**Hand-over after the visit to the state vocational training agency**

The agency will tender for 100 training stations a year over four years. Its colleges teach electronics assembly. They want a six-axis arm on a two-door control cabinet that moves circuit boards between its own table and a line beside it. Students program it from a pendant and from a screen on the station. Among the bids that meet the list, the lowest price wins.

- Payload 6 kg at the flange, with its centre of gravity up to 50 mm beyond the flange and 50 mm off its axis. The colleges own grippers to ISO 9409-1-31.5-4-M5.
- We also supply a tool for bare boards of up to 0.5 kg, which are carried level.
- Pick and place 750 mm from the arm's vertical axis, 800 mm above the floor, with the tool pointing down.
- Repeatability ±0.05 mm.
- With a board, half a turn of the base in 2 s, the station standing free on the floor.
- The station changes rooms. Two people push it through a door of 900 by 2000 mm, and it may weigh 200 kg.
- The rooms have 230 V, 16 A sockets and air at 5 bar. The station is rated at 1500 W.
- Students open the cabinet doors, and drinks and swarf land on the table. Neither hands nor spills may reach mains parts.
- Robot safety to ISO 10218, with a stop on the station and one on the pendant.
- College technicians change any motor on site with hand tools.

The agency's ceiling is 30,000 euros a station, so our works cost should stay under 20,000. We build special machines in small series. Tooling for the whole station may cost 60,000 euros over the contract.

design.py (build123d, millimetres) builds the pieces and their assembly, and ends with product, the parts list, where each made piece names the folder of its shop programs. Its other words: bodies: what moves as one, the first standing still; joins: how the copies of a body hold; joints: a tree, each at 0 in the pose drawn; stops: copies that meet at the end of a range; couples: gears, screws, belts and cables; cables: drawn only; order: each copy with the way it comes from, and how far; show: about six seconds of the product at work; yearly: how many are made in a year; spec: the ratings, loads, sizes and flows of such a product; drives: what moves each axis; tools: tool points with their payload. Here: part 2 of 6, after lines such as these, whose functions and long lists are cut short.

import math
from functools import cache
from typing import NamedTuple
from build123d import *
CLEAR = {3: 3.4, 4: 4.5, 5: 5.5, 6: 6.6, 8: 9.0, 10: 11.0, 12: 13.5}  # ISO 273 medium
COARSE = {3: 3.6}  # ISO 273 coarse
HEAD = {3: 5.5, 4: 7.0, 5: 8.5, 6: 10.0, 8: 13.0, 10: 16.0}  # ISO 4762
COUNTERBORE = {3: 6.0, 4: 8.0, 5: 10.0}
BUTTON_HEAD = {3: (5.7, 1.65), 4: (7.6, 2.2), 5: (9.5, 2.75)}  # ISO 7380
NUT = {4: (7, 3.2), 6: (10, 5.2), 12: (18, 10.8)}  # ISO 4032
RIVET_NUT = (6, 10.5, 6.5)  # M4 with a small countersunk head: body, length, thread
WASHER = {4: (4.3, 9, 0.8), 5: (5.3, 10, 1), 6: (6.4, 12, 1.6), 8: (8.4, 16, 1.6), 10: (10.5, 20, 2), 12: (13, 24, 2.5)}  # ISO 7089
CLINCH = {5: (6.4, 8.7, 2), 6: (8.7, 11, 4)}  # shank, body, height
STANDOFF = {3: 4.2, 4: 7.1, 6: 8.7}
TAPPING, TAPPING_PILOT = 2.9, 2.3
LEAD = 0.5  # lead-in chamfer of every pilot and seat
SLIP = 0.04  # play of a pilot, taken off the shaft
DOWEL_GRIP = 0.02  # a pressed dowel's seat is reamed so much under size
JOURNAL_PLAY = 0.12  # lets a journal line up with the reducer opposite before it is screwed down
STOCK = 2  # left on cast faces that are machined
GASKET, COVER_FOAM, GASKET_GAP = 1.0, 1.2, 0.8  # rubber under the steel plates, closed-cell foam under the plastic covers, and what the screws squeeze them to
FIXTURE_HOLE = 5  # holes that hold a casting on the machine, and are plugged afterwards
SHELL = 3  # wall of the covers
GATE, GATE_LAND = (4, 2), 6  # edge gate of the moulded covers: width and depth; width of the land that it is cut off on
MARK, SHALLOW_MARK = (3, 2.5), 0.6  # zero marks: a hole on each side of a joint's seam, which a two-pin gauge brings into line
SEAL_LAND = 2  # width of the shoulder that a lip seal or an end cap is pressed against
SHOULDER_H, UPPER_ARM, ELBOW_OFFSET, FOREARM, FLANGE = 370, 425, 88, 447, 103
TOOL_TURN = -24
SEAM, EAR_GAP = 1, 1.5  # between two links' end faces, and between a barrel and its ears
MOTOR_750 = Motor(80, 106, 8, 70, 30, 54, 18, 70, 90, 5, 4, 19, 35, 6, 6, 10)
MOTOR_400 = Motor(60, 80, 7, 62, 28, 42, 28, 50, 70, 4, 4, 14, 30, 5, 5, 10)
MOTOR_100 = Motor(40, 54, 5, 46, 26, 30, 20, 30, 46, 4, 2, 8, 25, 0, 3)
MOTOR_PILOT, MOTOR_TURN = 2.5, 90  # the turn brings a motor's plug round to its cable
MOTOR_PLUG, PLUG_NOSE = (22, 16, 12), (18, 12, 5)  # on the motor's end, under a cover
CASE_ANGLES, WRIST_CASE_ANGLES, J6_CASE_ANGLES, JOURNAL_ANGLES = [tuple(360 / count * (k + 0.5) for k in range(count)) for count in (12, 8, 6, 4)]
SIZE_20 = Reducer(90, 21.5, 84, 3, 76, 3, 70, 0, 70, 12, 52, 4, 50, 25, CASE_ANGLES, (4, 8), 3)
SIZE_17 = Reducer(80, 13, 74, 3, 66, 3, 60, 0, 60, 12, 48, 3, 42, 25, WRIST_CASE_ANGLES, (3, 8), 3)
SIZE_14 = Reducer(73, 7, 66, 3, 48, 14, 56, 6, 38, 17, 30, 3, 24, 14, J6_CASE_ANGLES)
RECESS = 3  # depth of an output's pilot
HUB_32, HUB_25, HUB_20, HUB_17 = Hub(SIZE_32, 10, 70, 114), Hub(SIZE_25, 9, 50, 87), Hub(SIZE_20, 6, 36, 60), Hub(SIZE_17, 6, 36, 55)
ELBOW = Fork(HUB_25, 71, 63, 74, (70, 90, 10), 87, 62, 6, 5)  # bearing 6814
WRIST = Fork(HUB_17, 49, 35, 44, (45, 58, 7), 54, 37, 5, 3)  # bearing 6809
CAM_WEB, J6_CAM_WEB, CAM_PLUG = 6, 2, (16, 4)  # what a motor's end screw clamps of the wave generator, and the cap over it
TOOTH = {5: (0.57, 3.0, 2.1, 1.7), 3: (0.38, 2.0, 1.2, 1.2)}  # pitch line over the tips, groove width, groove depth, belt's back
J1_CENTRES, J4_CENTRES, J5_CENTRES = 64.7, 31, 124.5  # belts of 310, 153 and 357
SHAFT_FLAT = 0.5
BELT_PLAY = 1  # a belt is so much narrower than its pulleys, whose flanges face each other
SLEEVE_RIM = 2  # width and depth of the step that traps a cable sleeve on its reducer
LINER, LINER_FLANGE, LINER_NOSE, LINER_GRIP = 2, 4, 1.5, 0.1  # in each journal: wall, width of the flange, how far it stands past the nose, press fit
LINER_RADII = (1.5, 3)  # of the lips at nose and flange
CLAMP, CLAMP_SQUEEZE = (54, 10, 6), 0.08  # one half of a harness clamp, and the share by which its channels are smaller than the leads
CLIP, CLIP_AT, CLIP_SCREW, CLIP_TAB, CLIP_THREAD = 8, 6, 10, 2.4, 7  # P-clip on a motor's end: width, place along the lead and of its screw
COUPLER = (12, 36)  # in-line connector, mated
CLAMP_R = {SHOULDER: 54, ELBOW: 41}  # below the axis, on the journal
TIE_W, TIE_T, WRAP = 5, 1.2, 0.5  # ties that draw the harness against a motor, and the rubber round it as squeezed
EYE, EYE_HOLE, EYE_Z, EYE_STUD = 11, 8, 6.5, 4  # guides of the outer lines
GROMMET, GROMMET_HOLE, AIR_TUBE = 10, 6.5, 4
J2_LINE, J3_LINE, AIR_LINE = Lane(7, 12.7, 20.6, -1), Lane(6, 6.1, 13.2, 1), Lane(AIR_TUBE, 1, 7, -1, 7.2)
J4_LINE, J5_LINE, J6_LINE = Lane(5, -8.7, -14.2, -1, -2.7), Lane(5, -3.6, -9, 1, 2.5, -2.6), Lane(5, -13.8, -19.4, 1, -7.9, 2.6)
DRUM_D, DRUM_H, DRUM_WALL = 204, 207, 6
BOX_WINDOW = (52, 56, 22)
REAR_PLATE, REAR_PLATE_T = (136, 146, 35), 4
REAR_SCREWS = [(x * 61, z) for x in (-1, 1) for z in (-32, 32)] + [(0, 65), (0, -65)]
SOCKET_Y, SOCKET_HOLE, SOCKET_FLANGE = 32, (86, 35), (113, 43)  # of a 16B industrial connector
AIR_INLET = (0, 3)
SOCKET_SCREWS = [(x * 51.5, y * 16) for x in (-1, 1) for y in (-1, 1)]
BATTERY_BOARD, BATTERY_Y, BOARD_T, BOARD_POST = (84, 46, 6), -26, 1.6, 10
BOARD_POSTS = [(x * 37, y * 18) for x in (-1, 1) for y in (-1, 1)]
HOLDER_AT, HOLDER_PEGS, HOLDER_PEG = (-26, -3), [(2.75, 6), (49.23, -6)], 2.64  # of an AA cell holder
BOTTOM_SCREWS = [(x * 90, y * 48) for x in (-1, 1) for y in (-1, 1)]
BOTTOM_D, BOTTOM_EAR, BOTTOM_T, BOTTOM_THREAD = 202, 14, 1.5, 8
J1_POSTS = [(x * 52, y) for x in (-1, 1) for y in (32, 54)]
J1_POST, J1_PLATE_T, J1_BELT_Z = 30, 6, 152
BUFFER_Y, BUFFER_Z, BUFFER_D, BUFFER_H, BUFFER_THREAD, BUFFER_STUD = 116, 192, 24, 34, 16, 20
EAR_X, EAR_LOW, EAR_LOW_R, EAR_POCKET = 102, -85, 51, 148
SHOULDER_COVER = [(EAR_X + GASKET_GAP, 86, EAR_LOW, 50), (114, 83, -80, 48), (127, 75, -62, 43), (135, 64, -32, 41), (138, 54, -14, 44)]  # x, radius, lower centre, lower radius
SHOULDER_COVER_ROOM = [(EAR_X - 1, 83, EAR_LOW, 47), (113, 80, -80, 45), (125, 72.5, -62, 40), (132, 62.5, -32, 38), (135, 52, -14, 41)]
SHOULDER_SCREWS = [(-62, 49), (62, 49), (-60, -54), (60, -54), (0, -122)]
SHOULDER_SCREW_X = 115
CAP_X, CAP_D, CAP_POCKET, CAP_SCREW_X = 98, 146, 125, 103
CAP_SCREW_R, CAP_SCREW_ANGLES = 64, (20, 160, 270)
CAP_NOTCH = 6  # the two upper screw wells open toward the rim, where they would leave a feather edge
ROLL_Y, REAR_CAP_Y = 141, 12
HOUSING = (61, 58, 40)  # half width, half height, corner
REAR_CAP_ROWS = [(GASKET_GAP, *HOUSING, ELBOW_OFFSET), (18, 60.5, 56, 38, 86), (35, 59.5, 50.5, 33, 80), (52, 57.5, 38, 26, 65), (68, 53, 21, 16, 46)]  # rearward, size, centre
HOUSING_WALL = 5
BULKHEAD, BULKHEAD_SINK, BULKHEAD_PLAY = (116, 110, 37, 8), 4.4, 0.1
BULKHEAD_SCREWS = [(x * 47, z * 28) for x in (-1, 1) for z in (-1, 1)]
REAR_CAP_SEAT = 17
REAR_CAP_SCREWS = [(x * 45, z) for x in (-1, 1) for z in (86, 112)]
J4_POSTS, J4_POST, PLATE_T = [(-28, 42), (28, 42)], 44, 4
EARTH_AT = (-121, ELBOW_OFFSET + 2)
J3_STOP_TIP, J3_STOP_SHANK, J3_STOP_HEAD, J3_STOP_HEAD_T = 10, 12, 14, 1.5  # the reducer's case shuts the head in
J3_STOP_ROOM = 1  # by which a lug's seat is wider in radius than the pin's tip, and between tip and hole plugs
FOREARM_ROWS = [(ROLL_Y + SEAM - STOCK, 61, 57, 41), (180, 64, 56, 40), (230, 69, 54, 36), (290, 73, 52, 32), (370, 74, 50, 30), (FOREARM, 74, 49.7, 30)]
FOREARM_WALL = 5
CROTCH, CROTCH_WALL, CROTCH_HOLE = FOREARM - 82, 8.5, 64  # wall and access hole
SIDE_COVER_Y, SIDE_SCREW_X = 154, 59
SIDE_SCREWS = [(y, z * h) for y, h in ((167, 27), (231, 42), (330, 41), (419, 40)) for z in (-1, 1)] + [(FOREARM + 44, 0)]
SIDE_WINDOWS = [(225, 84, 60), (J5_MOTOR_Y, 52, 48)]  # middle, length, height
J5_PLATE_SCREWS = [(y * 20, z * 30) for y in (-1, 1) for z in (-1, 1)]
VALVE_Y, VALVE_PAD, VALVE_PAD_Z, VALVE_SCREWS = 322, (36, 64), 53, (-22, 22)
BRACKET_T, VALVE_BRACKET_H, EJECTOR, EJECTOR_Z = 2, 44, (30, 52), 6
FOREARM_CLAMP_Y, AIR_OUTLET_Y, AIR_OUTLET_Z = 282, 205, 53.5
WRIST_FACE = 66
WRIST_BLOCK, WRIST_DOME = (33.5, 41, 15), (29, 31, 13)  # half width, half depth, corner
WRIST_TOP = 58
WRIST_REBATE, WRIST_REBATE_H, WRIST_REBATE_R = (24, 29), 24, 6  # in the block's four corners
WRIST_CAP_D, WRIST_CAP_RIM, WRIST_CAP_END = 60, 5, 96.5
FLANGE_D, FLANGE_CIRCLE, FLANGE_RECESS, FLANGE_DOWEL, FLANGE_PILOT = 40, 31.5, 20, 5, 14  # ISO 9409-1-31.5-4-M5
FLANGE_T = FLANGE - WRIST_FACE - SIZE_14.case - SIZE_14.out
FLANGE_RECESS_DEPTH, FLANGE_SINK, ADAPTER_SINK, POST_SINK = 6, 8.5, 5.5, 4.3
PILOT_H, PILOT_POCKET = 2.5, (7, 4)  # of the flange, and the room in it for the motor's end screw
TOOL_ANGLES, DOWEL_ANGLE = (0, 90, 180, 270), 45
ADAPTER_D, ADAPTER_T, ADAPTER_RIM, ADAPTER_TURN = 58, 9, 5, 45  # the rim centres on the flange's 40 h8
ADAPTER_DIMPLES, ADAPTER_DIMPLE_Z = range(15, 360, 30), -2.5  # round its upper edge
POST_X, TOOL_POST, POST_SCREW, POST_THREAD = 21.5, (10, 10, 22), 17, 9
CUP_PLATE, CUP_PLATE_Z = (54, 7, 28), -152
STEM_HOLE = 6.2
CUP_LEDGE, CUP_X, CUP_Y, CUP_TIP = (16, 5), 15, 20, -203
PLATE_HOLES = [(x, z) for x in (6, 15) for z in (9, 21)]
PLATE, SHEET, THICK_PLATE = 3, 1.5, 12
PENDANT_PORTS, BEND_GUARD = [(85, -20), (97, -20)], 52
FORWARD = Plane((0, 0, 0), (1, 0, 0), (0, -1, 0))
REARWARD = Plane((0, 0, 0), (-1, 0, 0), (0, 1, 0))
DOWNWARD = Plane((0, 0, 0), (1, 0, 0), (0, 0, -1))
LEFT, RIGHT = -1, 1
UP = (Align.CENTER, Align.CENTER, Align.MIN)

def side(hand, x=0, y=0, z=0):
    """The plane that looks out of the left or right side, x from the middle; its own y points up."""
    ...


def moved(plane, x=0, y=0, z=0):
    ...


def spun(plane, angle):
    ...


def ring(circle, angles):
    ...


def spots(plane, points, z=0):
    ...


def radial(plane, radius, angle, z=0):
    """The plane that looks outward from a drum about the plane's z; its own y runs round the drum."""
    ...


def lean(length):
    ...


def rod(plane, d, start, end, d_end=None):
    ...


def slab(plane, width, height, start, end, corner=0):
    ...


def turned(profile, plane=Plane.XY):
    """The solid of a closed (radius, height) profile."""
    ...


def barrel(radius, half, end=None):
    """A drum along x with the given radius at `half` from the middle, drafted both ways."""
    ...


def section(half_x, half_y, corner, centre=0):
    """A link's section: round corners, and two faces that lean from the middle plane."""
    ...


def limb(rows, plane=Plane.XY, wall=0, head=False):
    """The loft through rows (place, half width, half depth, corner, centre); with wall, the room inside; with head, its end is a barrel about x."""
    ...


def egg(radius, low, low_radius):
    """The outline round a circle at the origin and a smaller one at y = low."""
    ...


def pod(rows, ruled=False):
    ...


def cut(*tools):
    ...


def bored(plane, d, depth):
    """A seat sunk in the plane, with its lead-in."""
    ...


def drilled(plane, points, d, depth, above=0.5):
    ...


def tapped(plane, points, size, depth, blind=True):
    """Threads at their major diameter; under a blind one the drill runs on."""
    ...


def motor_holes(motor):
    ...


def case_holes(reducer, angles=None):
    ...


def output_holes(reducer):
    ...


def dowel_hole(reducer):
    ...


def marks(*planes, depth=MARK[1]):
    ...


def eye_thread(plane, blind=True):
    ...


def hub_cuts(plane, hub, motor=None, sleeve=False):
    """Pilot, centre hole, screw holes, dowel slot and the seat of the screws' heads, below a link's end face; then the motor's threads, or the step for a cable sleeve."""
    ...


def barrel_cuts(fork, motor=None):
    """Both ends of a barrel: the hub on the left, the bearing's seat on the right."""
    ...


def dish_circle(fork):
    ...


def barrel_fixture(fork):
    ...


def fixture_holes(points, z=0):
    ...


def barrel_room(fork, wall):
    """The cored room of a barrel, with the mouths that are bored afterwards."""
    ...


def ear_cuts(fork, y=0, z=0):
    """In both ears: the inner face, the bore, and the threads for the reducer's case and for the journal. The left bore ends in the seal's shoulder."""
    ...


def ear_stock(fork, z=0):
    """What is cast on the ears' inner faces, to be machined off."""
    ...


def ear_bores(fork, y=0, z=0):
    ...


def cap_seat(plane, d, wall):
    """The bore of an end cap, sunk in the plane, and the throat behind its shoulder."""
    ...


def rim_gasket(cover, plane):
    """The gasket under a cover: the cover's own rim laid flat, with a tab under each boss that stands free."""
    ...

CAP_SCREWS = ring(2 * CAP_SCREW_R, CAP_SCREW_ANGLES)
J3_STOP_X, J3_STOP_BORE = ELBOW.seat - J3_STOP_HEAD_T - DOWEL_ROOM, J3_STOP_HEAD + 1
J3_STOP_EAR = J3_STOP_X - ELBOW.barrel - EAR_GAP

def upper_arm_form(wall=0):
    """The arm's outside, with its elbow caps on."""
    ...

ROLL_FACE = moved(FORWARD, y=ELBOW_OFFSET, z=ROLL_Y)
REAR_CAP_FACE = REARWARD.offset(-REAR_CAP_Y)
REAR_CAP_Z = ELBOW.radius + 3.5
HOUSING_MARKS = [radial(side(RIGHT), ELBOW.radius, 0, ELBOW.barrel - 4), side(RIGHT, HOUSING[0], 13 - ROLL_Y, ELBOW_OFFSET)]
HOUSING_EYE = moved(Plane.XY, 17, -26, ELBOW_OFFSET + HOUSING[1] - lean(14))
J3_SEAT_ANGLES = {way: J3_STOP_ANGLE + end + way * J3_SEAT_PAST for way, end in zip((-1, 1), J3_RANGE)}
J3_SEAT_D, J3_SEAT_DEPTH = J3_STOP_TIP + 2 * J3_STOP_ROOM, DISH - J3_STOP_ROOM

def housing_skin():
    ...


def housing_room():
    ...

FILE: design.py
def make_elbow_housing():
    width, height, corner, depth = BULKHEAD
    with BuildPart() as housing:
        add(housing_skin())
        cut(housing_room())
        cut(*barrel_cuts(ELBOW, MOTOR_400), *fixture_holes(barrel_fixture(ELBOW)))
        cut(*drilled(side(LEFT, ELBOW.barrel), ring(dish_circle(ELBOW), J3_SEAT_ANGLES.values()), J3_SEAT_D, J3_SEAT_DEPTH))
        cut(slab(ROLL_FACE, 200, 200, 0, 10), slab(ROLL_FACE, width, height, -depth, 1, corner), *tapped(ROLL_FACE.offset(-depth), BULKHEAD_SCREWS, 4, 10))
        cut(slab(moved(REAR_CAP_FACE, y=REAR_CAP_Z + 50), 200, 100, 0, 10), *tapped(REAR_CAP_FACE, REAR_CAP_SCREWS, 4, 10, blind=False))
        cut(*tapped(side(LEFT, HOUSING[0], *EARTH_AT), [(0, 0)], 4, HOUSING_WALL + 1, blind=False))
        cut(*marks(*HOUSING_MARKS), eye_thread(HOUSING_EYE, blind=False))
    return housing.part


def stop_pin_profile():
    """The head's underside is z = 0, the tip points to -z; a cone leads the shank into the ear."""
    tip, shank, head = J3_STOP_TIP / 2, (J3_STOP_SHANK - SLIP) / 2, J3_STOP_HEAD / 2
    end = ELBOW.barrel - J3_SEAT_DEPTH + J3_STOP_ROOM - J3_STOP_X
    outside = [(head - LEAD, J3_STOP_HEAD_T), (head, J3_STOP_HEAD_T - LEAD), (head, 0), (shank, 0), (shank, -J3_STOP_EAR),
               (tip, tip - shank - J3_STOP_EAR), (tip, end + LEAD), (tip - LEAD, end)]
    return outside, [(0, end), (0, J3_STOP_HEAD_T)]


def make_stop_pin():
    outside, inside = stop_pin_profile()
    with BuildPart() as pin:
        with BuildSketch(Plane.XZ):
            Polygon(*outside, *inside, align=None)
        revolve(axis=Axis.Z)
    return pin.part


# ---------------------------------------------------------------- forearm casting, with its origin at the wrist centre
ALONG = FORWARD.offset(-FOREARM)
FOREARM_HUB = REARWARD.offset(FOREARM - ROLL_Y - SEAM)
VALVE_FACE = moved(Plane.XY, y=FOREARM - VALVE_Y, z=VALVE_PAD_Z)
AIR_OUTLET, FOREARM_CLAMP = moved(Plane.XY, y=FOREARM - AIR_OUTLET_Y, z=AIR_OUTLET_Z), side(RIGHT, WRIST.seat, FOREARM - FOREARM_CLAMP_Y)
FOREARM_MARKS = [side(RIGHT, FOREARM_ROWS[0][1] + 0.5, FOREARM - ROLL_Y - 6), radial(side(RIGHT), WRIST.radius, 190, WRIST.barrel + 5)]
FOREARM_EYES = [radial(side(RIGHT), WRIST.radius, 165, hand * (WRIST.barrel + 5.5)) for hand in (LEFT, RIGHT)]


def forearm_side(hand, points):
    """Points given by their distance from the elbow, in the plane of that side."""
    return [(hand * (FOREARM - y), z) for y, z in points]


@cache
def forearm_form(wall=0):
    """The forearm's outside, with its covers on."""
    return limb(FOREARM_ROWS, ALONG, wall, head=True)


@cache
def forearm_skin():
    seat, step = WRIST.seat + STOCK, FOREARM - SIDE_COVER_Y - 1
    with BuildPart() as skin:
        add(forearm_form())
        with BuildSketch(Plane.XY):
            Polygon((seat, step), (seat, -60), (90, -60), (90, step + 1.5), align=None)
            mirror(about=Plane.YZ)
        extrude(amount=80, both=True, mode=Mode.SUBTRACT)
        width, length = VALVE_PAD
        add(Solid.extrude(VALVE_FACE.offset(STOCK) * section(width / 2, length / 2, 6), (0, 0, -10)))
    return skin.part


@cache
def forearm_gap():
    half = WRIST.barrel + EAR_GAP
    back = FOREARM - CROTCH
    return Solid.make_loft([side(RIGHT, x, (back - 70) / 2) * Wire.make_rect(back + 70 + 2 * g, 130 + 2 * g) for x, g in ((-half, 0), (0, lean(half)), (half, 0))], ruled=True)


@cache
def forearm_room():
    inner, seat = WRIST.seat - 8, WRIST.seat + STOCK
    start, end = ROLL_Y + SEAM + RECESS + HUB_20.web + STOCK, CROTCH - CROTCH_WALL
    with BuildPart() as room:
        add(forearm_form(FOREARM_WALL))
        add(slab(ALONG, 2 * inner, 200, start, end), mode=Mode.INTERSECT)
        cut(*[rod(moved(VALVE_FACE, y=y), 11, -11, 0) for y in VALVE_SCREWS])
        add([slab(side(RIGHT, y=FOREARM - y), length, height, -seat, seat, 8) for y, length, height in SIDE_WINDOWS])
        add([rod(ALONG, HUB_20.hole - 2 * STOCK, ROLL_Y + SEAM - STOCK, start + 1), rod(ALONG, CROTCH_HOLE - 2 * (SEAL_LAND + STOCK), end - 1, CROTCH + 2)])
        add(forearm_gap())
        cut(*ear_stock(WRIST))
        add(ear_bores(WRIST))
    return room.part


def make_forearm():
    step = FOREARM - SIDE_COVER_Y + 1
    with BuildPart() as forearm:
        add(forearm_skin())
        cut(forearm_room())
        cut(slab(FOREARM_HUB, 200, 200, 0, 10), *hub_cuts(FOREARM_HUB, HUB_20, sleeve=True))
        for hand in (LEFT, RIGHT):
            seat = side(hand, WRIST.seat)
            cut(slab(side(hand, WRIST.seat, step - 200), 400, 200, 0, 40), *tapped(seat, forearm_side(hand, SIDE_SCREWS), 3, 10, blind=False))
        cut(*tapped(side(LEFT, WRIST.seat, J5_CENTRES), J5_PLATE_SCREWS, 4, 10, blind=False), *ear_cuts(WRIST))
        cut(slab(VALVE_FACE, 60, 100, 0, 10), *tapped(VALVE_FACE, [(0, y) for y in VALVE_SCREWS], 4, 12, blind=False))
        cut(rod(AIR_OUTLET, GROMMET + 2, 0, 5), rod(AIR_OUTLET, GROMMET_HOLE, -8, 1), *tapped(FOREARM_CLAMP, [(0, 0)], 4, 10, blind=False))
        cut(*cap_seat(ALONG.offset(CROTCH), CROTCH_HOLE, CROTCH_WALL), *marks(*FOREARM_MARKS), *map(eye_thread, FOREARM_EYES))
    return forearm.part


# ---------------------------------------------------------------- wrist body casting
WRIST_END = DOWNWARD.offset(WRIST_FACE)
WRIST_MARK = radial(side(RIGHT), WRIST.radius - 1, 190, WRIST.barrel - 4)


@cache
def wrist_skin():
    half_x, half_y, corner = WRIST_DOME
    hump = [side(RIGHT, x, z=WRIST_TOP / 2 - 10) * Face.make_rect(2 * (half_y - lean(x)), WRIST_TOP + 20 - 2 * lean(x)) for x in (-half_x, 0, half_x)]
    with BuildPart() as skin:
        add(Solid.make_loft([face.fillet_2d(corner, face.vertices()).outer_wire() for face in hump], ruled=True))
        fillet([edge for face in skin.faces().filter_by(Axis.X) for edge in face.edges()], corner - 3)
        add(barrel(WRIST.radius - 1, WRIST.barrel, WRIST.barrel + STOCK))
        add(Solid.extrude(section(*WRIST_BLOCK), (0, 0, -WRIST_FACE - STOCK)))
    return skin.part


@cache
def wrist_room():
    half_x, half_y, corner = WRIST_DOME
    web = WRIST.barrel - RECESS - HUB_17.web - STOCK
    with BuildPart() as room:
        add(barrel_room(WRIST, 6.5))
        add([slab(Plane.XY, 2 * web - 1, 2 * half_y - 10, 0, WRIST_TOP - 8, corner - 2), slab(DOWNWARD, 2 * web - 1, 2 * half_y - 4, 0, WRIST_FACE - 14, 8)])
        add(rod(DOWNWARD, SIZE_14.cover_d - 2 * STOCK - 6, 30, WRIST_FACE + STOCK))
    return room.part


def make_wrist_body():
    with BuildPart() as wrist:
        add(wrist_skin())
        cut(wrist_room())
        cut(*barrel_cuts(WRIST))
        cut(slab(WRIST_END, 120, 120, 0, 10), bored(WRIST_END, SIZE_14.cover_d, 16), *tapped(WRIST_END, case_holes(SIZE_14), 3, 9), *marks(WRIST_MARK))
        x, y = WRIST_REBATE
        cut(*[slab(moved(WRIST_END, i * (x + 15), k * (y + 15)), 30, 30, -WRIST_REBATE_H, 1, WRIST_REBATE_R) for i in (-1, 1) for k in (-1, 1)])
    return wrist.part


# ---------------------------------------------------------------- covers and their gaskets
def screw_wells(plane, points, size, seat, series=CLEAR):
    """Clearance holes and the wells that the heads sit in, `seat` above the plane."""
    hole, well = series[size] / 2, HEAD[size] / 2 + 0.6
    profile = [(0, -1), (hole, -1), (hole + lean(seat) / 2, seat), (well, seat), (well + lean(60) / 2, seat + 60), (0, seat + 60)]
    return [turned(profile, moved(plane, x, y)) for x, y in points]


def screw_bosses(plane, points, size, seat):
    """What stands round the screw wells inside a cover."""
    stem, cup = CLEAR[size] / 2 + 1.9, HEAD[size] / 2 + 2.3
    profile = [(0, -2), (stem, -2), (stem + lean(seat) / 2, seat - SHELL), (cup, seat - SHELL), (cup + lean(60) / 2, seat + 60), (0, seat + 60)]
    return [turned(profile, moved(plane, x, y)) for x, y in points]


SHOULDER_RIM, FOREARM_RIM, REAR_CAP_RIM = side(RIGHT, EAR_X + GASKET_GAP), side(RIGHT, WRIST.seat + GASKET_GAP), REAR_CAP_FACE.offset(GASKET_GAP)
# The gates lie on free faces beside the rim, with y pointing out: under the shoulder cover's tip, and on the forearm cover's rear end
SHOULDER_GATE, FOREARM_GATE = spun(moved(SHOULDER_RIM, y=EAR_LOW - SHOULDER_COVER[0][3]), 180), spun(moved(FOREARM_RIM, FOREARM - SIDE_COVER_Y), -90)
SHOULDER_WELLS = (side(RIGHT, EAR_X), SHOULDER_SCREWS, 4, SHOULDER_SCREW_X - EAR_X)
FOREARM_WELLS = (side(RIGHT, WRIST.seat), forearm_side(RIGHT, SIDE_SCREWS), 3, SIDE_SCREW_X - WRIST.seat)


def gate_land(gate):
    return slab(moved(gate, y=-SHELL / 2), GATE_LAND, SHELL, 0, GATE[1])


@cache
def shoulder_cover_room():
    return pod(SHOULDER_COVER_ROOM).cut(*screw_bosses(*SHOULDER_WELLS))


@cache
def make_shoulder_cover():
    with BuildPart() as cover:
        add(pod(SHOULDER_COVER))
        add(gate_land(SHOULDER_GATE))
        cut(shoulder_cover_room())
        cut(*screw_wells(*SHOULDER_WELLS))
    return cover.part


@cache
def make_elbow_cap(hand):
    face = side(hand, CAP_X, z=UPPER_ARM)
    with BuildPart() as cap:
        add(upper_arm_form())
        add(rod(face, CAP_D - 1, GASKET_GAP, 40), mode=Mode.INTERSECT)
        cut((upper_arm_form(SHELL) & rod(face, CAP_D - 1 - 2 * SHELL, -1, 40)).cut(*drilled(face, CAP_SCREWS, 12, 5, 60)))
        cut(*screw_wells(face, CAP_SCREWS, 4, CAP_SCREW_X - CAP_X))
        cut(*[slab(moved(spun(face, angle), CAP_D / 2), CAP_D - 2 * CAP_SCREW_R, CAP_NOTCH, CAP_SCREW_X - CAP_X, 40) for angle in CAP_SCREW_ANGLES[:2]])
    return cap.part


@cache
def make_rear_cap():
    clear = ELBOW.radius + 3
    with BuildPart() as cap:
        add(limb(REAR_CAP_ROWS, REAR_CAP_FACE))
        cut(rod(side(RIGHT), 2 * clear, -70, 70))
        room = limb([(-1, *REAR_CAP_ROWS[0][1:]), *REAR_CAP_ROWS[1:-1]], REAR_CAP_FACE, SHELL + 0.5)
        cut(room.cut(rod(side(RIGHT), 2 * (clear + SHELL), -70, 70), *drilled(REAR_CAP_FACE, REAR_CAP_SCREWS, 12.5, 5, 80)))
        cut(slab(moved(REAR_CAP_FACE, y=REAR_CAP_Z - 10), 130, 21, 0, STOCK + 3))
        cut(*screw_wells(REAR_CAP_FACE, REAR_CAP_SCREWS, 4, REAR_CAP_SEAT))
    return cap.part


def forearm_flank(wall=0):
    """The part of the forearm's form that lies beyond the right side's seat; with wall, the room inside it."""
    end, start = FOREARM - SIDE_COVER_Y - wall, WRIST.seat + GASKET_GAP - wall
    outline = Wire.make_polygon([(start, -100, -100), (start, end, -100), (start + 40, end - lean(40), -100), (start + 40, -100, -100)])
    return forearm_form(wall) & Solid.extrude(Face(outline), (0, 0, 200))


@cache
def forearm_cover_room():
    relief = rod(side(RIGHT, WRIST.seat), SIZE_17.case_d + 2, -1, SIZE_17.case + 0.6, SIZE_17.case_d + 1.4)
    return forearm_flank(SHELL).cut(*screw_bosses(*FOREARM_WELLS)).fuse(relief)


@cache
def make_forearm_cover():
    """Its holes are coarse, to take up the scatter of a long moulding's shrinkage."""
    with BuildPart() as cover:
        add(forearm_flank())
        add(gate_land(FOREARM_GATE))
        cut(forearm_cover_room())
        cut(*screw_wells(*FOREARM_WELLS, COARSE))
    return cover.part


def cap_rim(hand):
    return side(hand, CAP_X + GASKET_GAP, z=UPPER_ARM)


def make_shoulder_gasket():
    return rim_gasket(make_shoulder_cover(), SHOULDER_RIM)


def make_elbow_gasket():
    return rim_gasket(make_elbow_cap(RIGHT), cap_rim(RIGHT))


def make_rear_cap_gasket():
    return rim_gasket(make_rear_cap(), REAR_CAP_RIM)


def make_forearm_gasket():
    return rim_gasket(make_forearm_cover(), FOREARM_RIM)


# ---------------------------------------------------------------- plates of the base
def make_rear_gasket():
    with BuildPart() as gasket:
        with BuildSketch():
            RectangleRounded(*REAR_PLATE)
            RectangleRounded(2 * BOX_WINDOW[0], 2 * BOX_WINDOW[1], BOX_WINDOW[2], mode=Mode.SUBTRACT)
            with Locations(REAR_SCREWS):
                Circle(CLEAR[4] / 2, mode=Mode.SUBTRACT)
        extrude(amount=GASKET)
    return gasket.part


def make_rear_plate():
    with BuildPart() as plate:
        with BuildSketch():
            RectangleRounded(*REAR_PLATE)
            with Locations(REAR_SCREWS):
                Circle(CLEAR[4] / 2, mode=Mode.SUBTRACT)
            with Locations((0, SOCKET_Y)):
                RectangleRounded(*SOCKET_HOLE, 3, mode=Mode.SUBTRACT)
            with Locations(AIR_INLET):
                Circle(GROMMET_HOLE / 2, mode=Mode.SUBTRACT)
        extrude(amount=REAR_PLATE_T)
        cut(*tapped(moved(Plane.XY, y=SOCKET_Y, z=REAR_PLATE_T), SOCKET_SCREWS, 4, REAR_PLATE_T + 1, blind=False))
        cut(*drilled(moved(Plane.XY, y=BATTERY_Y, z=REAR_PLATE_T), BOARD_POSTS, STANDOFF[3], REAR_PLATE_T + 1))
    return plate.part

def bottom_outline(play=0):
    """Of the bottom plate; with play, the opening in the table that it comes out through."""
    with BuildSketch() as outline:
        Circle(BOTTOM_D / 2 + play)
        with Locations(BOTTOM_SCREWS):
            Circle(BOTTOM_EAR / 2 + 2 * play)
    return outline.sketch


def make_bottom_plate():
    with BuildPart() as plate:
        extrude(bottom_outline(), BOTTOM_T)
        cut(*drilled(Plane.XY.offset(BOTTOM_T), BOTTOM_SCREWS, CLEAR[4], BOTTOM_T + 1))
    return plate.part


def make_bottom_gasket():
    with BuildPart() as gasket:
        extrude(bottom_outline(), GASKET)
        cut(rod(Plane.XY, DRUM_D - 2 * DRUM_WALL, -1, 2), *drilled(Plane.XY.offset(GASKET), BOTTOM_SCREWS, CLEAR[4], GASKET + 1))
    return gasket.part


# ---------------------------------------------------------------- journals, sleeves, bulkhead and motor plates
def journal_profile(fork):
    """(radius, height) round the journal: the flange lies on z = 0, spigot and nose point to -z."""
    unit, (inner, _, width) = fork.hub.reducer, fork.bearing
    bore, nose, spigot, rim = fork.journal_bore / 2, (inner + 0.02) / 2, (unit.spigot_d - JOURNAL_PLAY) / 2, unit.case_d / 2
    collar, end = fork.barrel - fork.seat, fork.barrel - fork.seat - width
    outside = [(nose - LEAD, end), (nose, end + LEAD), (nose, collar), (nose + 2, collar), (nose + 2, -unit.spigot - 2), (spigot - LEAD, -unit.spigot - 2),
               (spigot, -unit.spigot - 2 + LEAD), (spigot, 0), (rim, 0), (rim, fork.journal_flange)]
    return outside, [(bore + 1.5, fork.journal_flange), (bore, fork.journal_flange - 1.5), (bore, end + 1), (bore + 1, end)]


def make_journal(fork):
    unit = fork.hub.reducer
    outside, inside = journal_profile(fork)
    with BuildPart() as journal:
        with BuildSketch(Plane.XZ):
            Polygon(*outside, *inside, align=None)
        revolve(axis=Axis.Z)
        with Locations(case_holes(unit, JOURNAL_ANGLES)):
            Hole(CLEAR[unit.case_screw] / 2, 20)
        if fork in CLAMP_R:
            cut(*tapped(Plane.XY.offset(fork.journal_flange), [(0, -CLAMP_R[fork])], 4, fork.journal_flange + unit.spigot + 3, blind=False))
    return journal.part


def liner_profile(fork):
    """In the journal's coordinates: its flange lies on the journal's face, and both lips are round."""
    seat, bore, (nose_r, flange_r) = (fork.journal_bore + LINER_GRIP) / 2, fork.journal_bore / 2 - LINER, LINER_RADII
    end, top, rim = fork.barrel - fork.seat - fork.bearing[2] - LINER_NOSE, fork.journal_flange + LINER, fork.journal_bore / 2 + LINER_FLANGE
    outside = [(seat - 0.3, end), (seat, end + 0.8), (seat, fork.journal_flange), (rim, fork.journal_flange), (rim, top - LEAD), (rim - LEAD, top)]
    return outside, [(bore + flange_r, top), (bore, top - flange_r), (bore, end + nose_r), (bore + nose_r, end)]


def make_liner(fork):
    outside, (mouth, upper, lower, nose) = liner_profile(fork)
    with BuildPart() as liner:
        with BuildSketch(Plane.XZ):
            with BuildLine():
                Polyline(nose, *outside, mouth)
                TangentArc(mouth, upper, tangent=(-1, 0))
                Line(upper, lower)
                TangentArc(lower, nose, tangent=(0, -1))
            make_face()
        revolve(axis=Axis.Z)
    return liner.part


def sleeve_profile(hub, hollow, length):
    """The collar fills the hub's centre hole up to z = 0, and its rim is trapped between hub and reducer; the tube runs through the reducer to -z."""
    tube, collar, step = hollow / 2 - 1, hub.hole / 2 - 0.15, SLEEVE_RIM - 0.1 - hub.web
    outside = [(tube - LEAD, -length), (tube, LEAD - length), (tube, -hub.web), (collar + SLEEVE_RIM, -hub.web), (collar + SLEEVE_RIM, step), (collar, step), (collar, -LEAD), (collar - LEAD, 0)]
    return outside, [(tube + 0.5, 0), (tube - 1.5, -2), (tube - 1.5, -length)]


def make_sleeve(hub, hollow, length):
    outside, inside = sleeve_profile(hub, hollow, length)
    with BuildPart() as sleeve:
        with BuildSketch(Plane.XZ):
            Polygon(*outside, *inside, align=None)
        revolve(axis=Axis.Z)
    return sleeve.part


BULKHEAD_THROAT = SIZE_20.out_d + 2 * SEAL_LAND


def make_bulkhead():
    """The roll drive is built on this plate. Its front face is z = 0."""
    width, height, corner, depth = BULKHEAD
    with BuildPart() as plate:
        with BuildSketch():
            RectangleRounded(width - BULKHEAD_PLAY, height - BULKHEAD_PLAY, corner)
        extrude(amount=-depth)
        cut(bored(Plane.XY, BULKHEAD_THROAT, depth), bored(DOWNWARD.offset(depth), SIZE_20.spigot_d, SIZE_20.spigot + WRIST.seal))
        cut(*tapped(Plane.XY, case_holes(SIZE_20), 3, depth + 1, blind=False), *tapped(Plane.XY, J4_POSTS, 4, depth + 1, blind=False))
        with Locations(BULKHEAD_SCREWS):
            CounterBoreHole(CLEAR[4] / 2, COUNTERBORE[4] / 2, BULKHEAD_SINK, depth)
    return plate.part


def motor_plate(outline, motor, slots, size, thickness, slot_turn=90):
    """The motor hangs under z = 0; the slots let the belt be tensioned."""
    with BuildPart() as plate:
        with BuildSketch():
            Polygon(*outline, align=None)
            fillet(vertices(), 4)
            with Locations(slots):
                SlotOverall(CLEAR[size] + 3, CLEAR[size], slot_turn, mode=Mode.SUBTRACT)
        extrude(amount=thickness)
        cut(bored(DOWNWARD, motor.pilot, thickness + 1), *tapped(Plane.XY.offset(thickness), motor_holes(motor), motor.screw, thickness + 1, blind=False))
    return plate.part


def mirrored(half):
    return half + [(-x, y) for x, y in half[::-1]]


def make_j1_plate():
    return motor_plate(mirrored([(62, -44), (62, 1), (42, 14), (42, 42)]), MOTOR_750, [(x, y - J1_CENTRES) for x, y in J1_POSTS], 6, J1_PLATE_T)


def make_j4_plate():
    return motor_plate(mirrored([(21, -20.5), (34.5, 0), (34.5, 19), (22, 20)]), MOTOR_100, [(x, y - J4_CENTRES) for x, y in J4_POSTS], 4, PLATE_T)


def make_j5_plate():
    return motor_plate(mirrored([(29, -36), (29, 36)]), MOTOR_100, J5_PLATE_SCREWS, 4, PLATE_T, 0)


# ---------------------------------------------------------------- pulleys and belts
def tip_radius(pulley):
    return pulley.teeth * pulley.pitch / math.tau - TOOTH[pulley.pitch][0]


def groove_floor(pulley):
    """Where the centre of each groove's round bottom lies."""
    _, width, depth, _ = TOOTH[pulley.pitch]
    return tip_radius(pulley) - depth + width / 2


def pulley_profile(pulley):
    tip, bore = tip_radius(pulley), pulley.bore / 2
    rim = tip + 0.8 * pulley.rim
    return [(tip, pulley.width), (tip, 0), (rim, 0), (rim, -pulley.rim)], [(bore, -pulley.rim), (bore, pulley.width - LEAD), (bore + LEAD, pulley.width)]


def make_pulley(pulley):
    """Teeth from z = 0 up, one flange below; the set screw and the keyway point to +x. The HTD grooves are drawn without their flare and tip radii"""
    outside, inside = pulley_profile(pulley)
    groove = TOOTH[pulley.pitch][1]
    with BuildPart() as wheel:
        with BuildSketch(Plane.XZ):
            Polygon(*outside, *inside, align=None)
        revolve(axis=Axis.Z)
        with BuildSketch():
            with PolarLocations(groove_floor(pulley) + 3, pulley.teeth, 180 / pulley.teeth):
                SlotCenterToCenter(6, groove)
        extrude(amount=pulley.width, mode=Mode.SUBTRACT)
        cut(rod(side(RIGHT, z=pulley.width / 2), pulley.screw, 0, 50))
        if pulley.key:
            cut(slab(Plane.XY, 2 * key_top(pulley.bore, pulley.key), pulley.key, -5, 30) & slab(side(RIGHT), 100, 100, 0, 50))
    return wheel.part


def key_top(shaft, key):
    """DIN 6885: how far a hub's keyway reaches from the axis."""
    return shaft / 2 + key / 2 - 0.2


def make_belt(driver, wheel, centres):
    """The wheel is at the origin and the motor at y = -centres. Drawn by its back, without teeth"""
    back = TOOTH[wheel.pitch][3]
    with BuildPart() as belt:
        with BuildSketch(Plane.XY.offset(BELT_PLAY / 2)):
            add(Face(egg(tip_radius(wheel) + back, -centres, tip_radius(driver) + back)))
            add(Face(egg(tip_radius(wheel) + 0.02, -centres, tip_radius(driver) + 0.02)), mode=Mode.SUBTRACT)
        extrude(amount=wheel.width - BELT_PLAY)
    return belt.part


# ---------------------------------------------------------------- wrist cap, tool flange and vacuum tool
def wrist_cap_profile():
    """Down the flange axis from the reducer's case; the seal is pressed against the lip at its end."""
    rim, neck, bore = SIZE_14.case_d / 2, WRIST_CAP_D / 2 - 0.5, SIZE_14.spigot_d / 2
    end = WRIST_CAP_END - WRIST_FACE - SIZE_14.case
    return [(neck - 1, end), (neck, end - 1), (neck, WRIST_CAP_RIM), (rim, WRIST_CAP_RIM), (rim, 0)], [(bore + LEAD, 0), (bore, LEAD), (bore, end - 1), (bore - SEAL_LAND, end - 1), (bore - SEAL_LAND, end)]


WRIST_CAP_MARK, ADAPTER_MARK = radial(Plane.XY, WRIST_CAP_D / 2 - 0.5, 90 - TOOL_TURN, 19), radial(Plane.XY, ADAPTER_D / 2, 90)


def make_wrist_cap():
    outside, inside = wrist_cap_profile()
    with BuildPart() as cap:
        with BuildSketch(Plane.XZ):
            Polygon(*outside, *inside, align=None)
        revolve(axis=Axis.Z)
        cut(*drilled(Plane.XY.offset(WRIST_CAP_RIM), case_holes(SIZE_14), CLEAR[3], WRIST_CAP_RIM + 1), *marks(WRIST_CAP_MARK, depth=SHALLOW_MARK))
    return cap.part


def flange_profile():
    """The tool face is z = 0, the pilot points to -z."""
    rim, pilot, recess = (FLANGE_D - SLIP) / 2, (FLANGE_PILOT - SLIP) / 2, FLANGE_RECESS / 2
    outside = [(rim - LEAD, 0), (rim, -LEAD), (rim, LEAD - FLANGE_T), (rim - LEAD, -FLANGE_T), (pilot, -FLANGE_T), (pilot, LEAD - FLANGE_T - PILOT_H), (pilot - LEAD, -FLANGE_T - PILOT_H)]
    return outside, [(0, -FLANGE_T - PILOT_H), (0, -FLANGE_RECESS_DEPTH), (recess, -FLANGE_RECESS_DEPTH), (recess, -LEAD), (recess + LEAD, 0)]


PILOT_END = DOWNWARD.offset(FLANGE_T + PILOT_H)


def make_tool_flange():
    outside, inside = flange_profile()
    with BuildPart() as flange:
        with BuildSketch(Plane.XZ):
            Polygon(*outside, *inside, align=None)
        revolve(axis=Axis.Z)
        with Locations(output_holes(SIZE_14)):
            CounterBoreHole(CLEAR[3] / 2, COUNTERBORE[3] / 2, FLANGE_SINK, FLANGE_T)
        cut(*tapped(Plane.XY, ring(FLANGE_CIRCLE, TOOL_ANGLES), 5, FLANGE_T + 1, blind=False), *drilled(Plane.XY, ring(FLANGE_CIRCLE, [DOWEL_ANGLE]), FLANGE_DOWEL, FLANGE_T + 1))
        cut(*drilled(PILOT_END, [(0, 0)], *PILOT_POCKET))
    return flange.part


ADAPTER_SCREWS = ring(FLANGE_CIRCLE, [a + ADAPTER_TURN for a in TOOL_ANGLES])
ADAPTER_DOWEL = ring(FLANGE_CIRCLE, [DOWEL_ANGLE + ADAPTER_TURN])
ADAPTER_RING = [radial(Plane.XY, ADAPTER_D / 2, angle, ADAPTER_DIMPLE_Z) for angle in ADAPTER_DIMPLES]
TOOL_POSTS = [(-POST_X, 0), (POST_X, 0)]


def adapter_profile():
    """The face on the flange is z = 0, the rim points to -z."""
    rim, recess = ADAPTER_D / 2, FLANGE_D / 2
    outside = [(rim - LEAD, ADAPTER_T), (rim, ADAPTER_T - LEAD), (rim, LEAD - ADAPTER_RIM), (rim - LEAD, -ADAPTER_RIM)]
    return outside, [(recess + LEAD, -ADAPTER_RIM), (recess, LEAD - ADAPTER_RIM), (recess, 0), (0, 0), (0, ADAPTER_T)]


def make_tool_adapter():
    outside, inside = adapter_profile()
    with BuildPart() as adapter:
        with BuildSketch(Plane.XZ):
            Polygon(*outside, *inside, align=None)
        revolve(axis=Axis.Z)
        with Locations(spots(Plane.XY, ADAPTER_SCREWS, ADAPTER_T)):
            CounterBoreHole(CLEAR[5] / 2, COUNTERBORE[5] / 2, ADAPTER_SINK, ADAPTER_T)
        with Locations(spots(DOWNWARD, TOOL_POSTS, ADAPTER_RIM)):
            CounterBoreHole(CLEAR[4] / 2, COUNTERBORE[4] / 2, ADAPTER_RIM + POST_SINK, ADAPTER_RIM + ADAPTER_T)
        cut(*drilled(Plane.XY.offset(ADAPTER_T), ADAPTER_DOWEL, FLANGE_DOWEL - DOWEL_GRIP, ADAPTER_T + 1), *marks(ADAPTER_MARK, *ADAPTER_RING))
    return adapter.part


def make_tool_post():
    """Hangs from z = 0."""
    width, depth, height = TOOL_POST
    with BuildPart() as post:
        Box(width, depth, height, align=(Align.CENTER, Align.CENTER, Align.MAX))
        cut(*tapped(Plane.XY, [(0, 0)], 4, POST_THREAD), *drilled(FORWARD.offset(depth / 2), [(0, -POST_SCREW)], CLEAR[4], depth + 1))
    return post.part


PLATE_SCREW_Z = -FLANGE - ADAPTER_T - POST_SCREW - CUP_PLATE_Z
PLATE_SCREWS, STEM_HOLES = [(x, PLATE_SCREW_Z) for x, _ in TOOL_POSTS], [(x, CUP_Y - TOOL_POST[1] / 2) for x in (-CUP_X, CUP_X)]


def make_cup_plate():
    """An angle: its front face is y = 0, its underside z = 0."""
    width, thick, height = CUP_PLATE
    reach, ledge = CUP_LEDGE
    with BuildPart() as plate:
        with BuildSketch(Plane.YZ):
            Polygon((0, 0), (thick + reach, 0), (thick + reach, ledge), (thick, ledge), (thick, height), (0, height), align=None)
        extrude(amount=width / 2, both=True)
        cut(*tapped(FORWARD, PLATE_SCREWS, 4, thick + 1, blind=False), *drilled(FORWARD, PLATE_HOLES, CLEAR[3], thick + 0.01))
        cut(*drilled(Plane.XY.offset(ledge), STEM_HOLES, STEM_HOLE, ledge + 1))
    return plate.part


# ---------------------------------------------------------------- standard parts
def hexagon(plane, across, start, end):
    return Solid.extrude(plane.offset(start) * Face(Wire.make_polygon(ring(across / math.cos(math.pi / 6), range(0, 360, 60)))), plane.z_dir * (end - start))


@cache
def make_screw(size, length):
    """ISO 4762."""
    head = HEAD[size] / 2
    with BuildPart() as screw:
        add(turned([(0, -length), (size / 2, -length), (size / 2, 0), (head, 0), (head, 0.9 * size), (head - 0.1 * size, size), (0, size)]))
        cut(hexagon(Plane.XY, 0.8 * size, 0.45 * size, size))
    return screw.part


@cache
def make_button_screw(size, length):
    """ISO 7380."""
    head, height = BUTTON_HEAD[size]
    with BuildPart() as screw:
        add(turned([(0, -length), (size / 2, -length), (size / 2, 0), (head / 2, 0), (head / 2, 0.15 * height), (0.45 * head, 0.4 * height), (0.2 * head, height), (0, height)]))
    return screw.part


@cache
def make_tapping_screw(length):
    with BuildPart() as screw:
        add(turned([(0, -length), (0.3, -length), (TAPPING / 2, 2.3 - length), (TAPPING / 2, 0), (2.75, 0), (2.75, 1.4), (1.8, 2.4), (0, 2.4)]))
    return screw.part


@cache
def make_pin(d, start, end, bore=0):
    """Dowels, set screws, studs, standoffs and washers."""
    with BuildPart() as pin:
        add(turned([(bore / 2, start), (d / 2, start), (d / 2, end), (bore / 2, end)]))
    return pin.part


def make_diamond_pin():
    """Its collar lies between support plate and base. Its end is relieved along x, so that it only clocks what the round dowel has centred."""
    with BuildPart() as pin:
        with BuildSketch():
            Polygon((2.2, 0), (0, 4), (-2.2, 0), (0, -4), align=None)
            Circle(3, mode=Mode.INTERSECT)
        extrude(amount=20)
        add([rod(Plane.XY, 6, 0, 10), rod(Plane.XY, 8, 10, 10 + PLATE - 0.2)])
    return pin.part


@cache
def make_hole_plug(hole=FIXTURE_HOLE, squeeze=0.8):
    with BuildPart() as plug:
        add([rod(Plane.XY, hole + squeeze + 2.2, 0, 1), rod(Plane.XY, hole + squeeze, -6, 0)])
    return plug.part


@cache
def make_grommet():
    with BuildPart() as grommet:
        add([rod(Plane.XY, GROMMET, 0, 1.5), rod(Plane.XY, GROMMET_HOLE + 0.5, -5, 0)])
        cut(rod(Plane.XY, AIR_TUBE, -5, 1.5))
    return grommet.part


@cache
def make_eye():
    """The line slides through it along y."""
    with BuildPart() as eye:
        add([rod(Plane.XY, 3, -EYE_STUD, 0), rod(Plane.XY, 6, 0, 2), rod(moved(FORWARD, y=EYE_Z), EYE, -1.5, 1.5)])
        cut(rod(moved(FORWARD, y=EYE_Z), EYE_HOLE, -4, 4))
    return eye.part


@cache
def make_harness_clamp():
    """One of two like halves, which part on z = 0; the leads run along y. Drawn shut, they squeeze each lead, and only guide the air tube."""
    length, width, height = CLAMP
    left, right, grip = J6_LINE.clamp, J5_LINE.clamp, 1 - CLAMP_SQUEEZE
    with BuildPart() as clamp:
        with BuildSketch():
            RectangleRounded(length, width, 2)
            Circle(CLEAR[4] / 2, mode=Mode.SUBTRACT)
        extrude(amount=-height)
        with BuildSketch(Plane.XZ):
            with Locations(((left + right) / 2, 0)):
                SlotOverall(right - left + J5_LINE.d, grip * J5_LINE.d)
            for line in (AIR_LINE, J3_LINE, J2_LINE):
                with Locations((line.clamp, 0)):
                    Circle(line.d / 2 * (1 if line is AIR_LINE else grip))
        extrude(amount=width, both=True, mode=Mode.SUBTRACT)
    return clamp.part


def make_clip(d):
    """DIN 3016 P-clip with its rubber lining, drawn shut on a lead along x."""
    lead = side(RIGHT, z=MOTOR_PLUG[2] / 2)
    with BuildPart() as clip:
        add([rod(lead, MOTOR_PLUG[2], -CLIP / 2, CLIP / 2), slab(moved(Plane.XY, y=CLIP_SCREW / 2 + 1.5), CLIP, CLIP_SCREW + 5, 0, CLIP_TAB)])
        cut(rod(lead, d, -CLIP, CLIP), *through([(0, CLIP_SCREW)], CLEAR[4], CLIP_TAB))
    return clip.part


def make_coupler():
    """Plug and socket of an in-line connector, locked together; its lead runs along z."""
    r, half, nose = COUPLER[0] / 2, COUPLER[1] / 2, J5_LINE.d / 2 + 1
    with BuildPart() as coupler:
        add(turned([(0, -half), (nose, -half), (r, 4 - half), (r, half - 4), (nose, half), (0, half)]))
    return coupler.part


def hull(points):
    """The taut band round these points."""
    band = []
    for run in (sorted(points), sorted(points, reverse=True)):
        half = []
        for x, y in run:
            while len(half) > 1 and (half[-1][0] - half[-2][0]) * (y - half[-2][1]) <= (half[-1][1] - half[-2][1]) * (x - half[-2][0]):
                half.pop()
            half.append((x, y))
        band += half[:-1]
    return band


def tie_level(motor, d):
    """From a motor's axis to the middle of what is tied on its side."""
    return motor.square / 2 + WRAP + d / 2


def make_tie(motor, sides):
    """Drawn tight round a motor and the wrapped leads on it. sides: by the side's angle, each lead's place along it and its diameter."""
    half, flat = motor.square / 2, 0.875 * motor.square / 2
    corners, wraps, ways = [(i * a, k * b) for a, b in ((half, flat), (flat, half)) for i in (-1, 1) for k in (-1, 1)], [], []
    for angle, leads in sides.items():
        level, plane = tie_level(motor, max(d for _, d in leads)), spun(Plane.XY, angle)
        low, high, top = min(y - d / 2 for y, d in leads) - WRAP, max(y + d / 2 for y, d in leads) + WRAP, 2 * level - half
        corners += [tuple(round(v, 3) for v in plane.from_local_coords((top, y, 0)))[:2] for y in (low, high)]
        wraps.append(slab(moved(plane, level, (low + high) / 2), top - half, high - low, -TIE_W / 2, TIE_W / 2))
        ways += [rod(moved(plane, level, y), d, -TIE_W, TIE_W) for y, d in leads] + [slab(moved(plane, level, (low + high) / 2), 2, high - low - 4, -TIE_W, TIE_W)]
    with BuildPart() as tie:
        with BuildSketch():
            Polygon(*hull(corners), align=None)
            offset(amount=TIE_T)
            Polygon(*hull(corners), align=None, mode=Mode.SUBTRACT)
        extrude(amount=TIE_W / 2, both=True)
        add(wraps)
        cut(*ways)
    return tie.part


@cache
def make_rivet_nut():
    """Drawn without the bulge that setting raises behind the wall"""
    body, length, thread = RIVET_NUT
    with BuildPart() as nut:
        add(turned([(2.2, 0), (body / 2 + LEAD, 0), (body / 2, -LEAD), (body / 2, -length), (2, -length), (2, thread - length), (2.2, thread - length)]))
    return nut.part


def make_washer(size):
    bore, outside, thickness = WASHER[size]
    return make_pin(outside, 0, thickness, bore)


@cache
def make_nut(size, across, height):
    with BuildPart() as nut:
        add(hexagon(Plane.XY, across, 0, height))
        cut(rod(Plane.XY, size, 0, height))
    return nut.part


@cache
def make_clinch_nut(size):
    shank, body, height = CLINCH[size]
    with BuildPart() as nut:
        add(turned([(size / 2, -0.9), (shank / 2, -0.9), (shank / 2, 0), (body / 2, 0), (body / 2, height), (size / 2, height)]))
    return nut.part


@cache
def make_spacer(size, length):
    """A hexagon spacer: its stud points to -z from z = 0, its thread is at the far end."""
    with BuildPart() as spacer:
        add([hexagon(Plane.XY, NUT[size][0], 0, length), rod(Plane.XY, size, -1.5 * size, 0)])
        cut(rod(Plane.XY, size, length - 2.5 * size, length))
    return spacer.part


@cache
def make_gland(size, cable):
    across, height = {12: (15, 22), 16: (19, 25)}[size]
    with BuildPart() as gland:
        add([rod(Plane.XY, size, -8, 0), hexagon(Plane.XY, across, 0, 3.5), rod(Plane.XY, 0.8 * across, 3.5, 5.5)])
        add(turned([(0, 5.5), (0.55 * across, 5.5), (0.55 * across, height - 6), (0.4 * across, height), (0, height)]))
        cut(rod(Plane.XY, cable, -8, height))
    return gland.part


def make_pendant_gland():
    """With its ribbed bend guard."""
    with BuildPart() as gland:
        add([make_gland(12, 7), rod(Plane.XY, 10, 22, BEND_GUARD, 8.4)])
        add([rod(Plane.XY, 13 - 0.5 * k, z - 2.5, z) for k, z in enumerate(range(27, BEND_GUARD + 1, 5))])
        cut(rod(Plane.XY, 7, 0, BEND_GUARD))
    return gland.part


def make_conduit_fitting():
    with BuildPart() as fitting:
        add([rod(Plane.XY, 32, -12, 0), hexagon(Plane.XY, 36, 0, 6), rod(Plane.XY, 36, 6, 30)])
        cut(rod(Plane.XY, 28, -12, 30))
    return fitting.part


@cache
def make_bearing_ring(fork, outer):
    """Thin-section ball bearing, standing on z = 0; the balls are drawn as a ridge of the inner ring."""
    bore, outside, width = fork.bearing
    mid, gap = (bore + outside) / 4, 0.05 if outer else -0.05
    race = [(mid + gap, 0), (mid + gap, width / 3 - gap), (mid + gap + 1, width / 3 - gap), (mid + gap + 1, 2 * width / 3 + gap), (mid + gap, 2 * width / 3 + gap), (mid + gap, width)]
    edge = (outside if outer else bore) / 2
    with BuildPart() as bearing:
        add(turned(race + [(edge, width), (edge, 0)]))
    return bearing.part


@cache
def make_seal(shaft, bore, width):
    """DIN 3760 lip seal, standing on z = 0."""
    lip, rim = shaft / 2, bore / 2
    wall = (rim - lip) / 3
    with BuildPart() as seal:
        add(turned([(lip + wall / 2, 0), (rim, 0), (rim, width), (rim - wall, width), (rim - wall, wall), (lip + wall, wall), (lip + wall, width - 0.5), (lip, width - 1)]))
    return seal.part


@cache
def make_end_cap(bore, width):
    with BuildPart() as cap:
        add(turned([(0, 0), (bore / 2, 0), (bore / 2, -width), (bore / 2 - 2.5, -width), (bore / 2 - 2.5, -2), (0, -2)]))
    return cap.part


def make_buffer():
    with BuildPart() as buffer:
        Cylinder(BUFFER_D / 2, BUFFER_H, align=UP)
        fillet(edges().sort_by(Axis.Z)[-1], 3)
        add(rod(Plane.XY, BUFFER_THREAD, -BUFFER_STUD, 0))
    return buffer.part


# ---------------------------------------------------------------- servo motors: the mounting face is z = 0, the shaft points to +z, the plug's lead to +x
def motor_block(motor, start, end, notched=True):
    block = slab(Plane.XY, motor.square, motor.square, start, end) & rod(Plane.XY, motor.corners, start, end)
    notch = [rod(moved(Plane.XY, x, y), HEAD[motor.screw] + 5, start, end) for x, y in ring(motor.circle + 3, range(45, 360, 90))]
    return block.cut(*notch) if notched else block


def motor_end(motor):
    return DOWNWARD.offset(motor.stator + motor.brake + motor.cap)


def socket_face(motor):
    return moved(motor_end(motor), -motor.socket)


def plug_nose(plane, tight=0):
    """One corner is cut off, as the key."""
    x, y = PLUG_NOSE[0] / 2 + tight, PLUG_NOSE[1] / 2 + tight
    return Solid.extrude(plane * Face(Wire.make_polygon([(-x, -y), (x, -y), (x, y - 3), (x - 3, y), (-x, y)])), plane.z_dir * -PLUG_NOSE[2])


@cache
def make_stator(motor):
    with BuildPart() as stator:
        add([motor_block(motor, -motor.flange, 0, notched=False), motor_block(motor, -motor.stator, -motor.flange), rod(Plane.XY, motor.pilot - SLIP, 0, MOTOR_PILOT)])
        cut(*drilled(Plane.XY, motor_holes(motor), CLEAR[motor.screw], motor.flange, 0))
        cut(rod(Plane.XY, motor.shaft_d + 0.1, -motor.stator, MOTOR_PILOT), rod(Plane.XY, motor.square / 2 + 1, 4 - motor.stator, -motor.flange - 4))
    return stator.part


@cache
def make_brake(motor):
    end = -motor.stator - motor.brake
    with BuildPart() as brake:
        add(motor_block(motor, end, -motor.stator))
        cut(rod(Plane.XY, motor.shaft_d + 0.1, end, 0), rod(Plane.XY, 0.6 * motor.square + 1, end + 5.9, end + 10.1))
    return brake.part


@cache
def make_encoder(motor):
    start = -motor.stator - motor.brake
    with BuildPart() as encoder:
        add(rod(Plane.XY, motor.cap_d, start - motor.cap, start))
        cut(rod(Plane.XY, motor.cap_d - 8, start - 6, start), plug_nose(socket_face(motor)))
        if motor.socket:
            cut(*drilled(motor_end(motor), [(CLIP_AT, CLIP_SCREW)], 4, CLIP_THREAD))
    return encoder.part


def shaft_key(motor):
    """The parallel key of a large shaft (DIN 6885, tight in a P9 keyway), or what the flat takes off a small one."""
    if motor.key:
        return slab(side(RIGHT, z=motor.shaft - 10), motor.key, 20, 0, key_top(motor.shaft_d, motor.key) - 0.3)
    return slab(side(RIGHT, z=motor.shaft), 20, 2 * motor.shaft - 10, motor.shaft_d / 2 - SHAFT_FLAT, 20)


@cache
def make_rotor(motor):
    """Shaft, magnets, brake disc and code disc."""
    end = -motor.stator - motor.brake
    with BuildPart() as rotor:
        add([rod(Plane.XY, motor.shaft_d - 0.02, end - 4, motor.shaft), rod(Plane.XY, motor.square / 2, 4.1 - motor.stator, -motor.flange - 4.1),
             rod(Plane.XY, 0.6 * motor.square, end + 6, end + 10), rod(Plane.XY, motor.cap_d - 10, end - 4, end - 3)])
        add(shaft_key(motor), mode=Mode.ADD if motor.key else Mode.SUBTRACT)
        cut(rod(Plane.XY, motor.end_screw, motor.shaft - 2.5 * motor.end_screw, motor.shaft))
    return rotor.part


@cache
def make_plug():
    width, length, height = MOTOR_PLUG
    with BuildPart() as plug:
        add([slab(Plane.XY, width, length, 0, height, 2), plug_nose(Plane.XY, 0.02)])
    return plug.part


# ---------------------------------------------------------------- reducers: z = 0 is the case's face, the output points to +z
def output_root(unit):
    return unit.out - 2 * unit.out_screw - 6


@cache
def make_reducer_case(unit, closed=False, motor=None):
    """Rigid ring, outer race of the crossed roller bearing, and input cover."""
    back, race, cup, root = -unit.case - unit.cover, unit.out_d / 2 + 0.1, unit.cam_d / 2 + 1.4, output_root(unit) - 0.1
    hole = CAM_PLUG[0] / 2 - SEAL_LAND if closed else unit.shaft_d / 2
    cover = [((unit.cover_d - SLIP) / 2, back), ((unit.cover_d - SLIP) / 2, -unit.case)] if unit.cover else []
    with BuildPart() as case:
        add(turned([(hole, back), *cover, (unit.case_d / 2, -unit.case), (unit.case_d / 2, 0), ((unit.spigot_d - SLIP) / 2, 0), ((unit.spigot_d - SLIP) / 2, unit.spigot),
                    (race, unit.spigot), (race, root + 2.2), (race + 2, root + 2.2), (race + 2, root), (cup, root), (cup, 1.9 - unit.case), (hole, 1.9 - unit.case)]))
        cut(*drilled(Plane.XY, case_holes(unit), CLEAR[unit.case_screw], unit.case, 0))
        if closed:
            cut(rod(Plane.XY, CAM_PLUG[0], back, back + CAM_PLUG[1]))
        if unit.sink:
            cut(*drilled(Plane.XY.offset(unit.sink - unit.case), case_holes(unit), HEAD[unit.case_screw] + 0.2, unit.sink, 0))
        if motor:
            face = DOWNWARD.offset(-back)
            cut(rod(face, motor.pilot, -MOTOR_PILOT - 0.2, 0), *drilled(spun(Plane.XY.offset(back), MOTOR_TURN), motor_holes(motor), motor.screw, 0, 7))
    return case.part


@cache
def make_reducer_output(unit):
    """Flexible cup, inner race and output flange; the dowel (h8) slips into an H7 hole."""
    root, rim, cup, bore = output_root(unit), (unit.out_d - SLIP) / 2, unit.cam_d / 2 + 0.2, unit.shaft_d / 2
    with BuildPart() as output:
        add(turned([(bore, root), (cup, root), (cup, 2 - unit.case), (cup + 1, 2 - unit.case), (cup + 1, root), (rim + 2, root), (rim + 2, root + 2), (rim, root + 2),
                    (rim, unit.out), (bore, unit.out)]))
        cut(*drilled(Plane.XY.offset(unit.out), output_holes(unit), unit.out_screw, 2 * unit.out_screw + 2))
        if unit.dowel:
            cut(*drilled(Plane.XY.offset(unit.out), dowel_hole(unit), unit.dowel[0], unit.dowel[1] / 2))
    return output.part


def shaft_end(hub, motor):
    """Where the shaft of a motor that is screwed to the hub ends in the reducer."""
    return hub.reducer.out + hub.web - motor.shaft


@cache
def make_wave_generator(unit, motor=None, hollow=0, tail=0, seat=0):
    """The cam, on a hub for the motor's shaft or on a hollow shaft that stands out by `tail`. A hub is drawn against the shaft's end at `seat`."""
    with BuildPart() as cam:
        add([rod(Plane.XY, unit.cam_d, 2 - unit.case, output_root(unit) - 0.1), rod(Plane.XY, unit.shaft_d - 0.1, 2 - unit.case, unit.out - 4)])
        if hollow:
            add(rod(Plane.XY, unit.shaft_d - 0.04, -unit.case - tail, -unit.case + 2))
            cut(rod(Plane.XY, hollow, -100, 100), slab(side(RIGHT, z=-unit.case - tail), 30, 2 * (tail - unit.cover - 1), unit.shaft_d / 2 - SHAFT_FLAT, 40))
        elif motor.key:
            cut(rod(Plane.XY, motor.shaft_d, seat, 100), slab(side(RIGHT, z=seat + 50), motor.key, 100, 0, key_top(motor.shaft_d, motor.key)))
            cut(rod(Plane.XY, CLEAR[motor.end_screw], -100, 100), rod(Plane.XY, HEAD[motor.end_screw] + 1, -100, seat - CAM_WEB))
        else:
            add(rod(Plane.XY, unit.shaft_d - 0.1, 0, seat + J6_CAM_WEB))
            cut(rod(Plane.XY, motor.shaft_d, -100, seat) - slab(side(RIGHT), 20, 200, motor.shaft_d / 2 - SHAFT_FLAT + 0.02, 20), rod(Plane.XY, CLEAR[motor.end_screw], -100, 100))
    return cam.part


# ---------------------------------------------------------------- connector, battery board and vacuum parts
def make_base_socket():
    width, height = SOCKET_HOLE
    with BuildPart() as socket:
        add([slab(Plane.XY, *SOCKET_FLANGE, 0, 4, 4), slab(Plane.XY, width + 8, SOCKET_FLANGE[1], 4, 28, 5), slab(Plane.XY, width - 1, height - 1, -14, 0, 3)])
        cut(*drilled(Plane.XY.offset(4), SOCKET_SCREWS, CLEAR[4], 4), slab(Plane.XY, width, height, 18, 28, 3))
    return socket.part


def make_base_plug():
    with BuildPart() as hood:
        add([slab(Plane.XY, *SOCKET_HOLE, 18, 28, 3), slab(Plane.XY, SOCKET_HOLE[0] + 8, SOCKET_FLANGE[1], 28, 72, 5), hexagon(Plane.XY, 36, 72, 78), rod(Plane.XY, 36, 78, 92, 32)])
    return hood.part


def make_battery_board():
    with BuildPart() as board:
        with BuildSketch():
            RectangleRounded(*BATTERY_BOARD)
            with Locations(BOARD_POSTS):
                Circle(1.6, mode=Mode.SUBTRACT)
            with Locations(shifted(HOLDER_PEGS, HOLDER_AT)):
                Circle(HOLDER_PEG / 2, mode=Mode.SUBTRACT)
        extrude(amount=BOARD_T)
    return board.part


EJECTOR_SIDE = side(LEFT, EJECTOR[0] / 2)
EJECTOR_PORTS = [(-7, 40), (7, 40), (0, 20)]
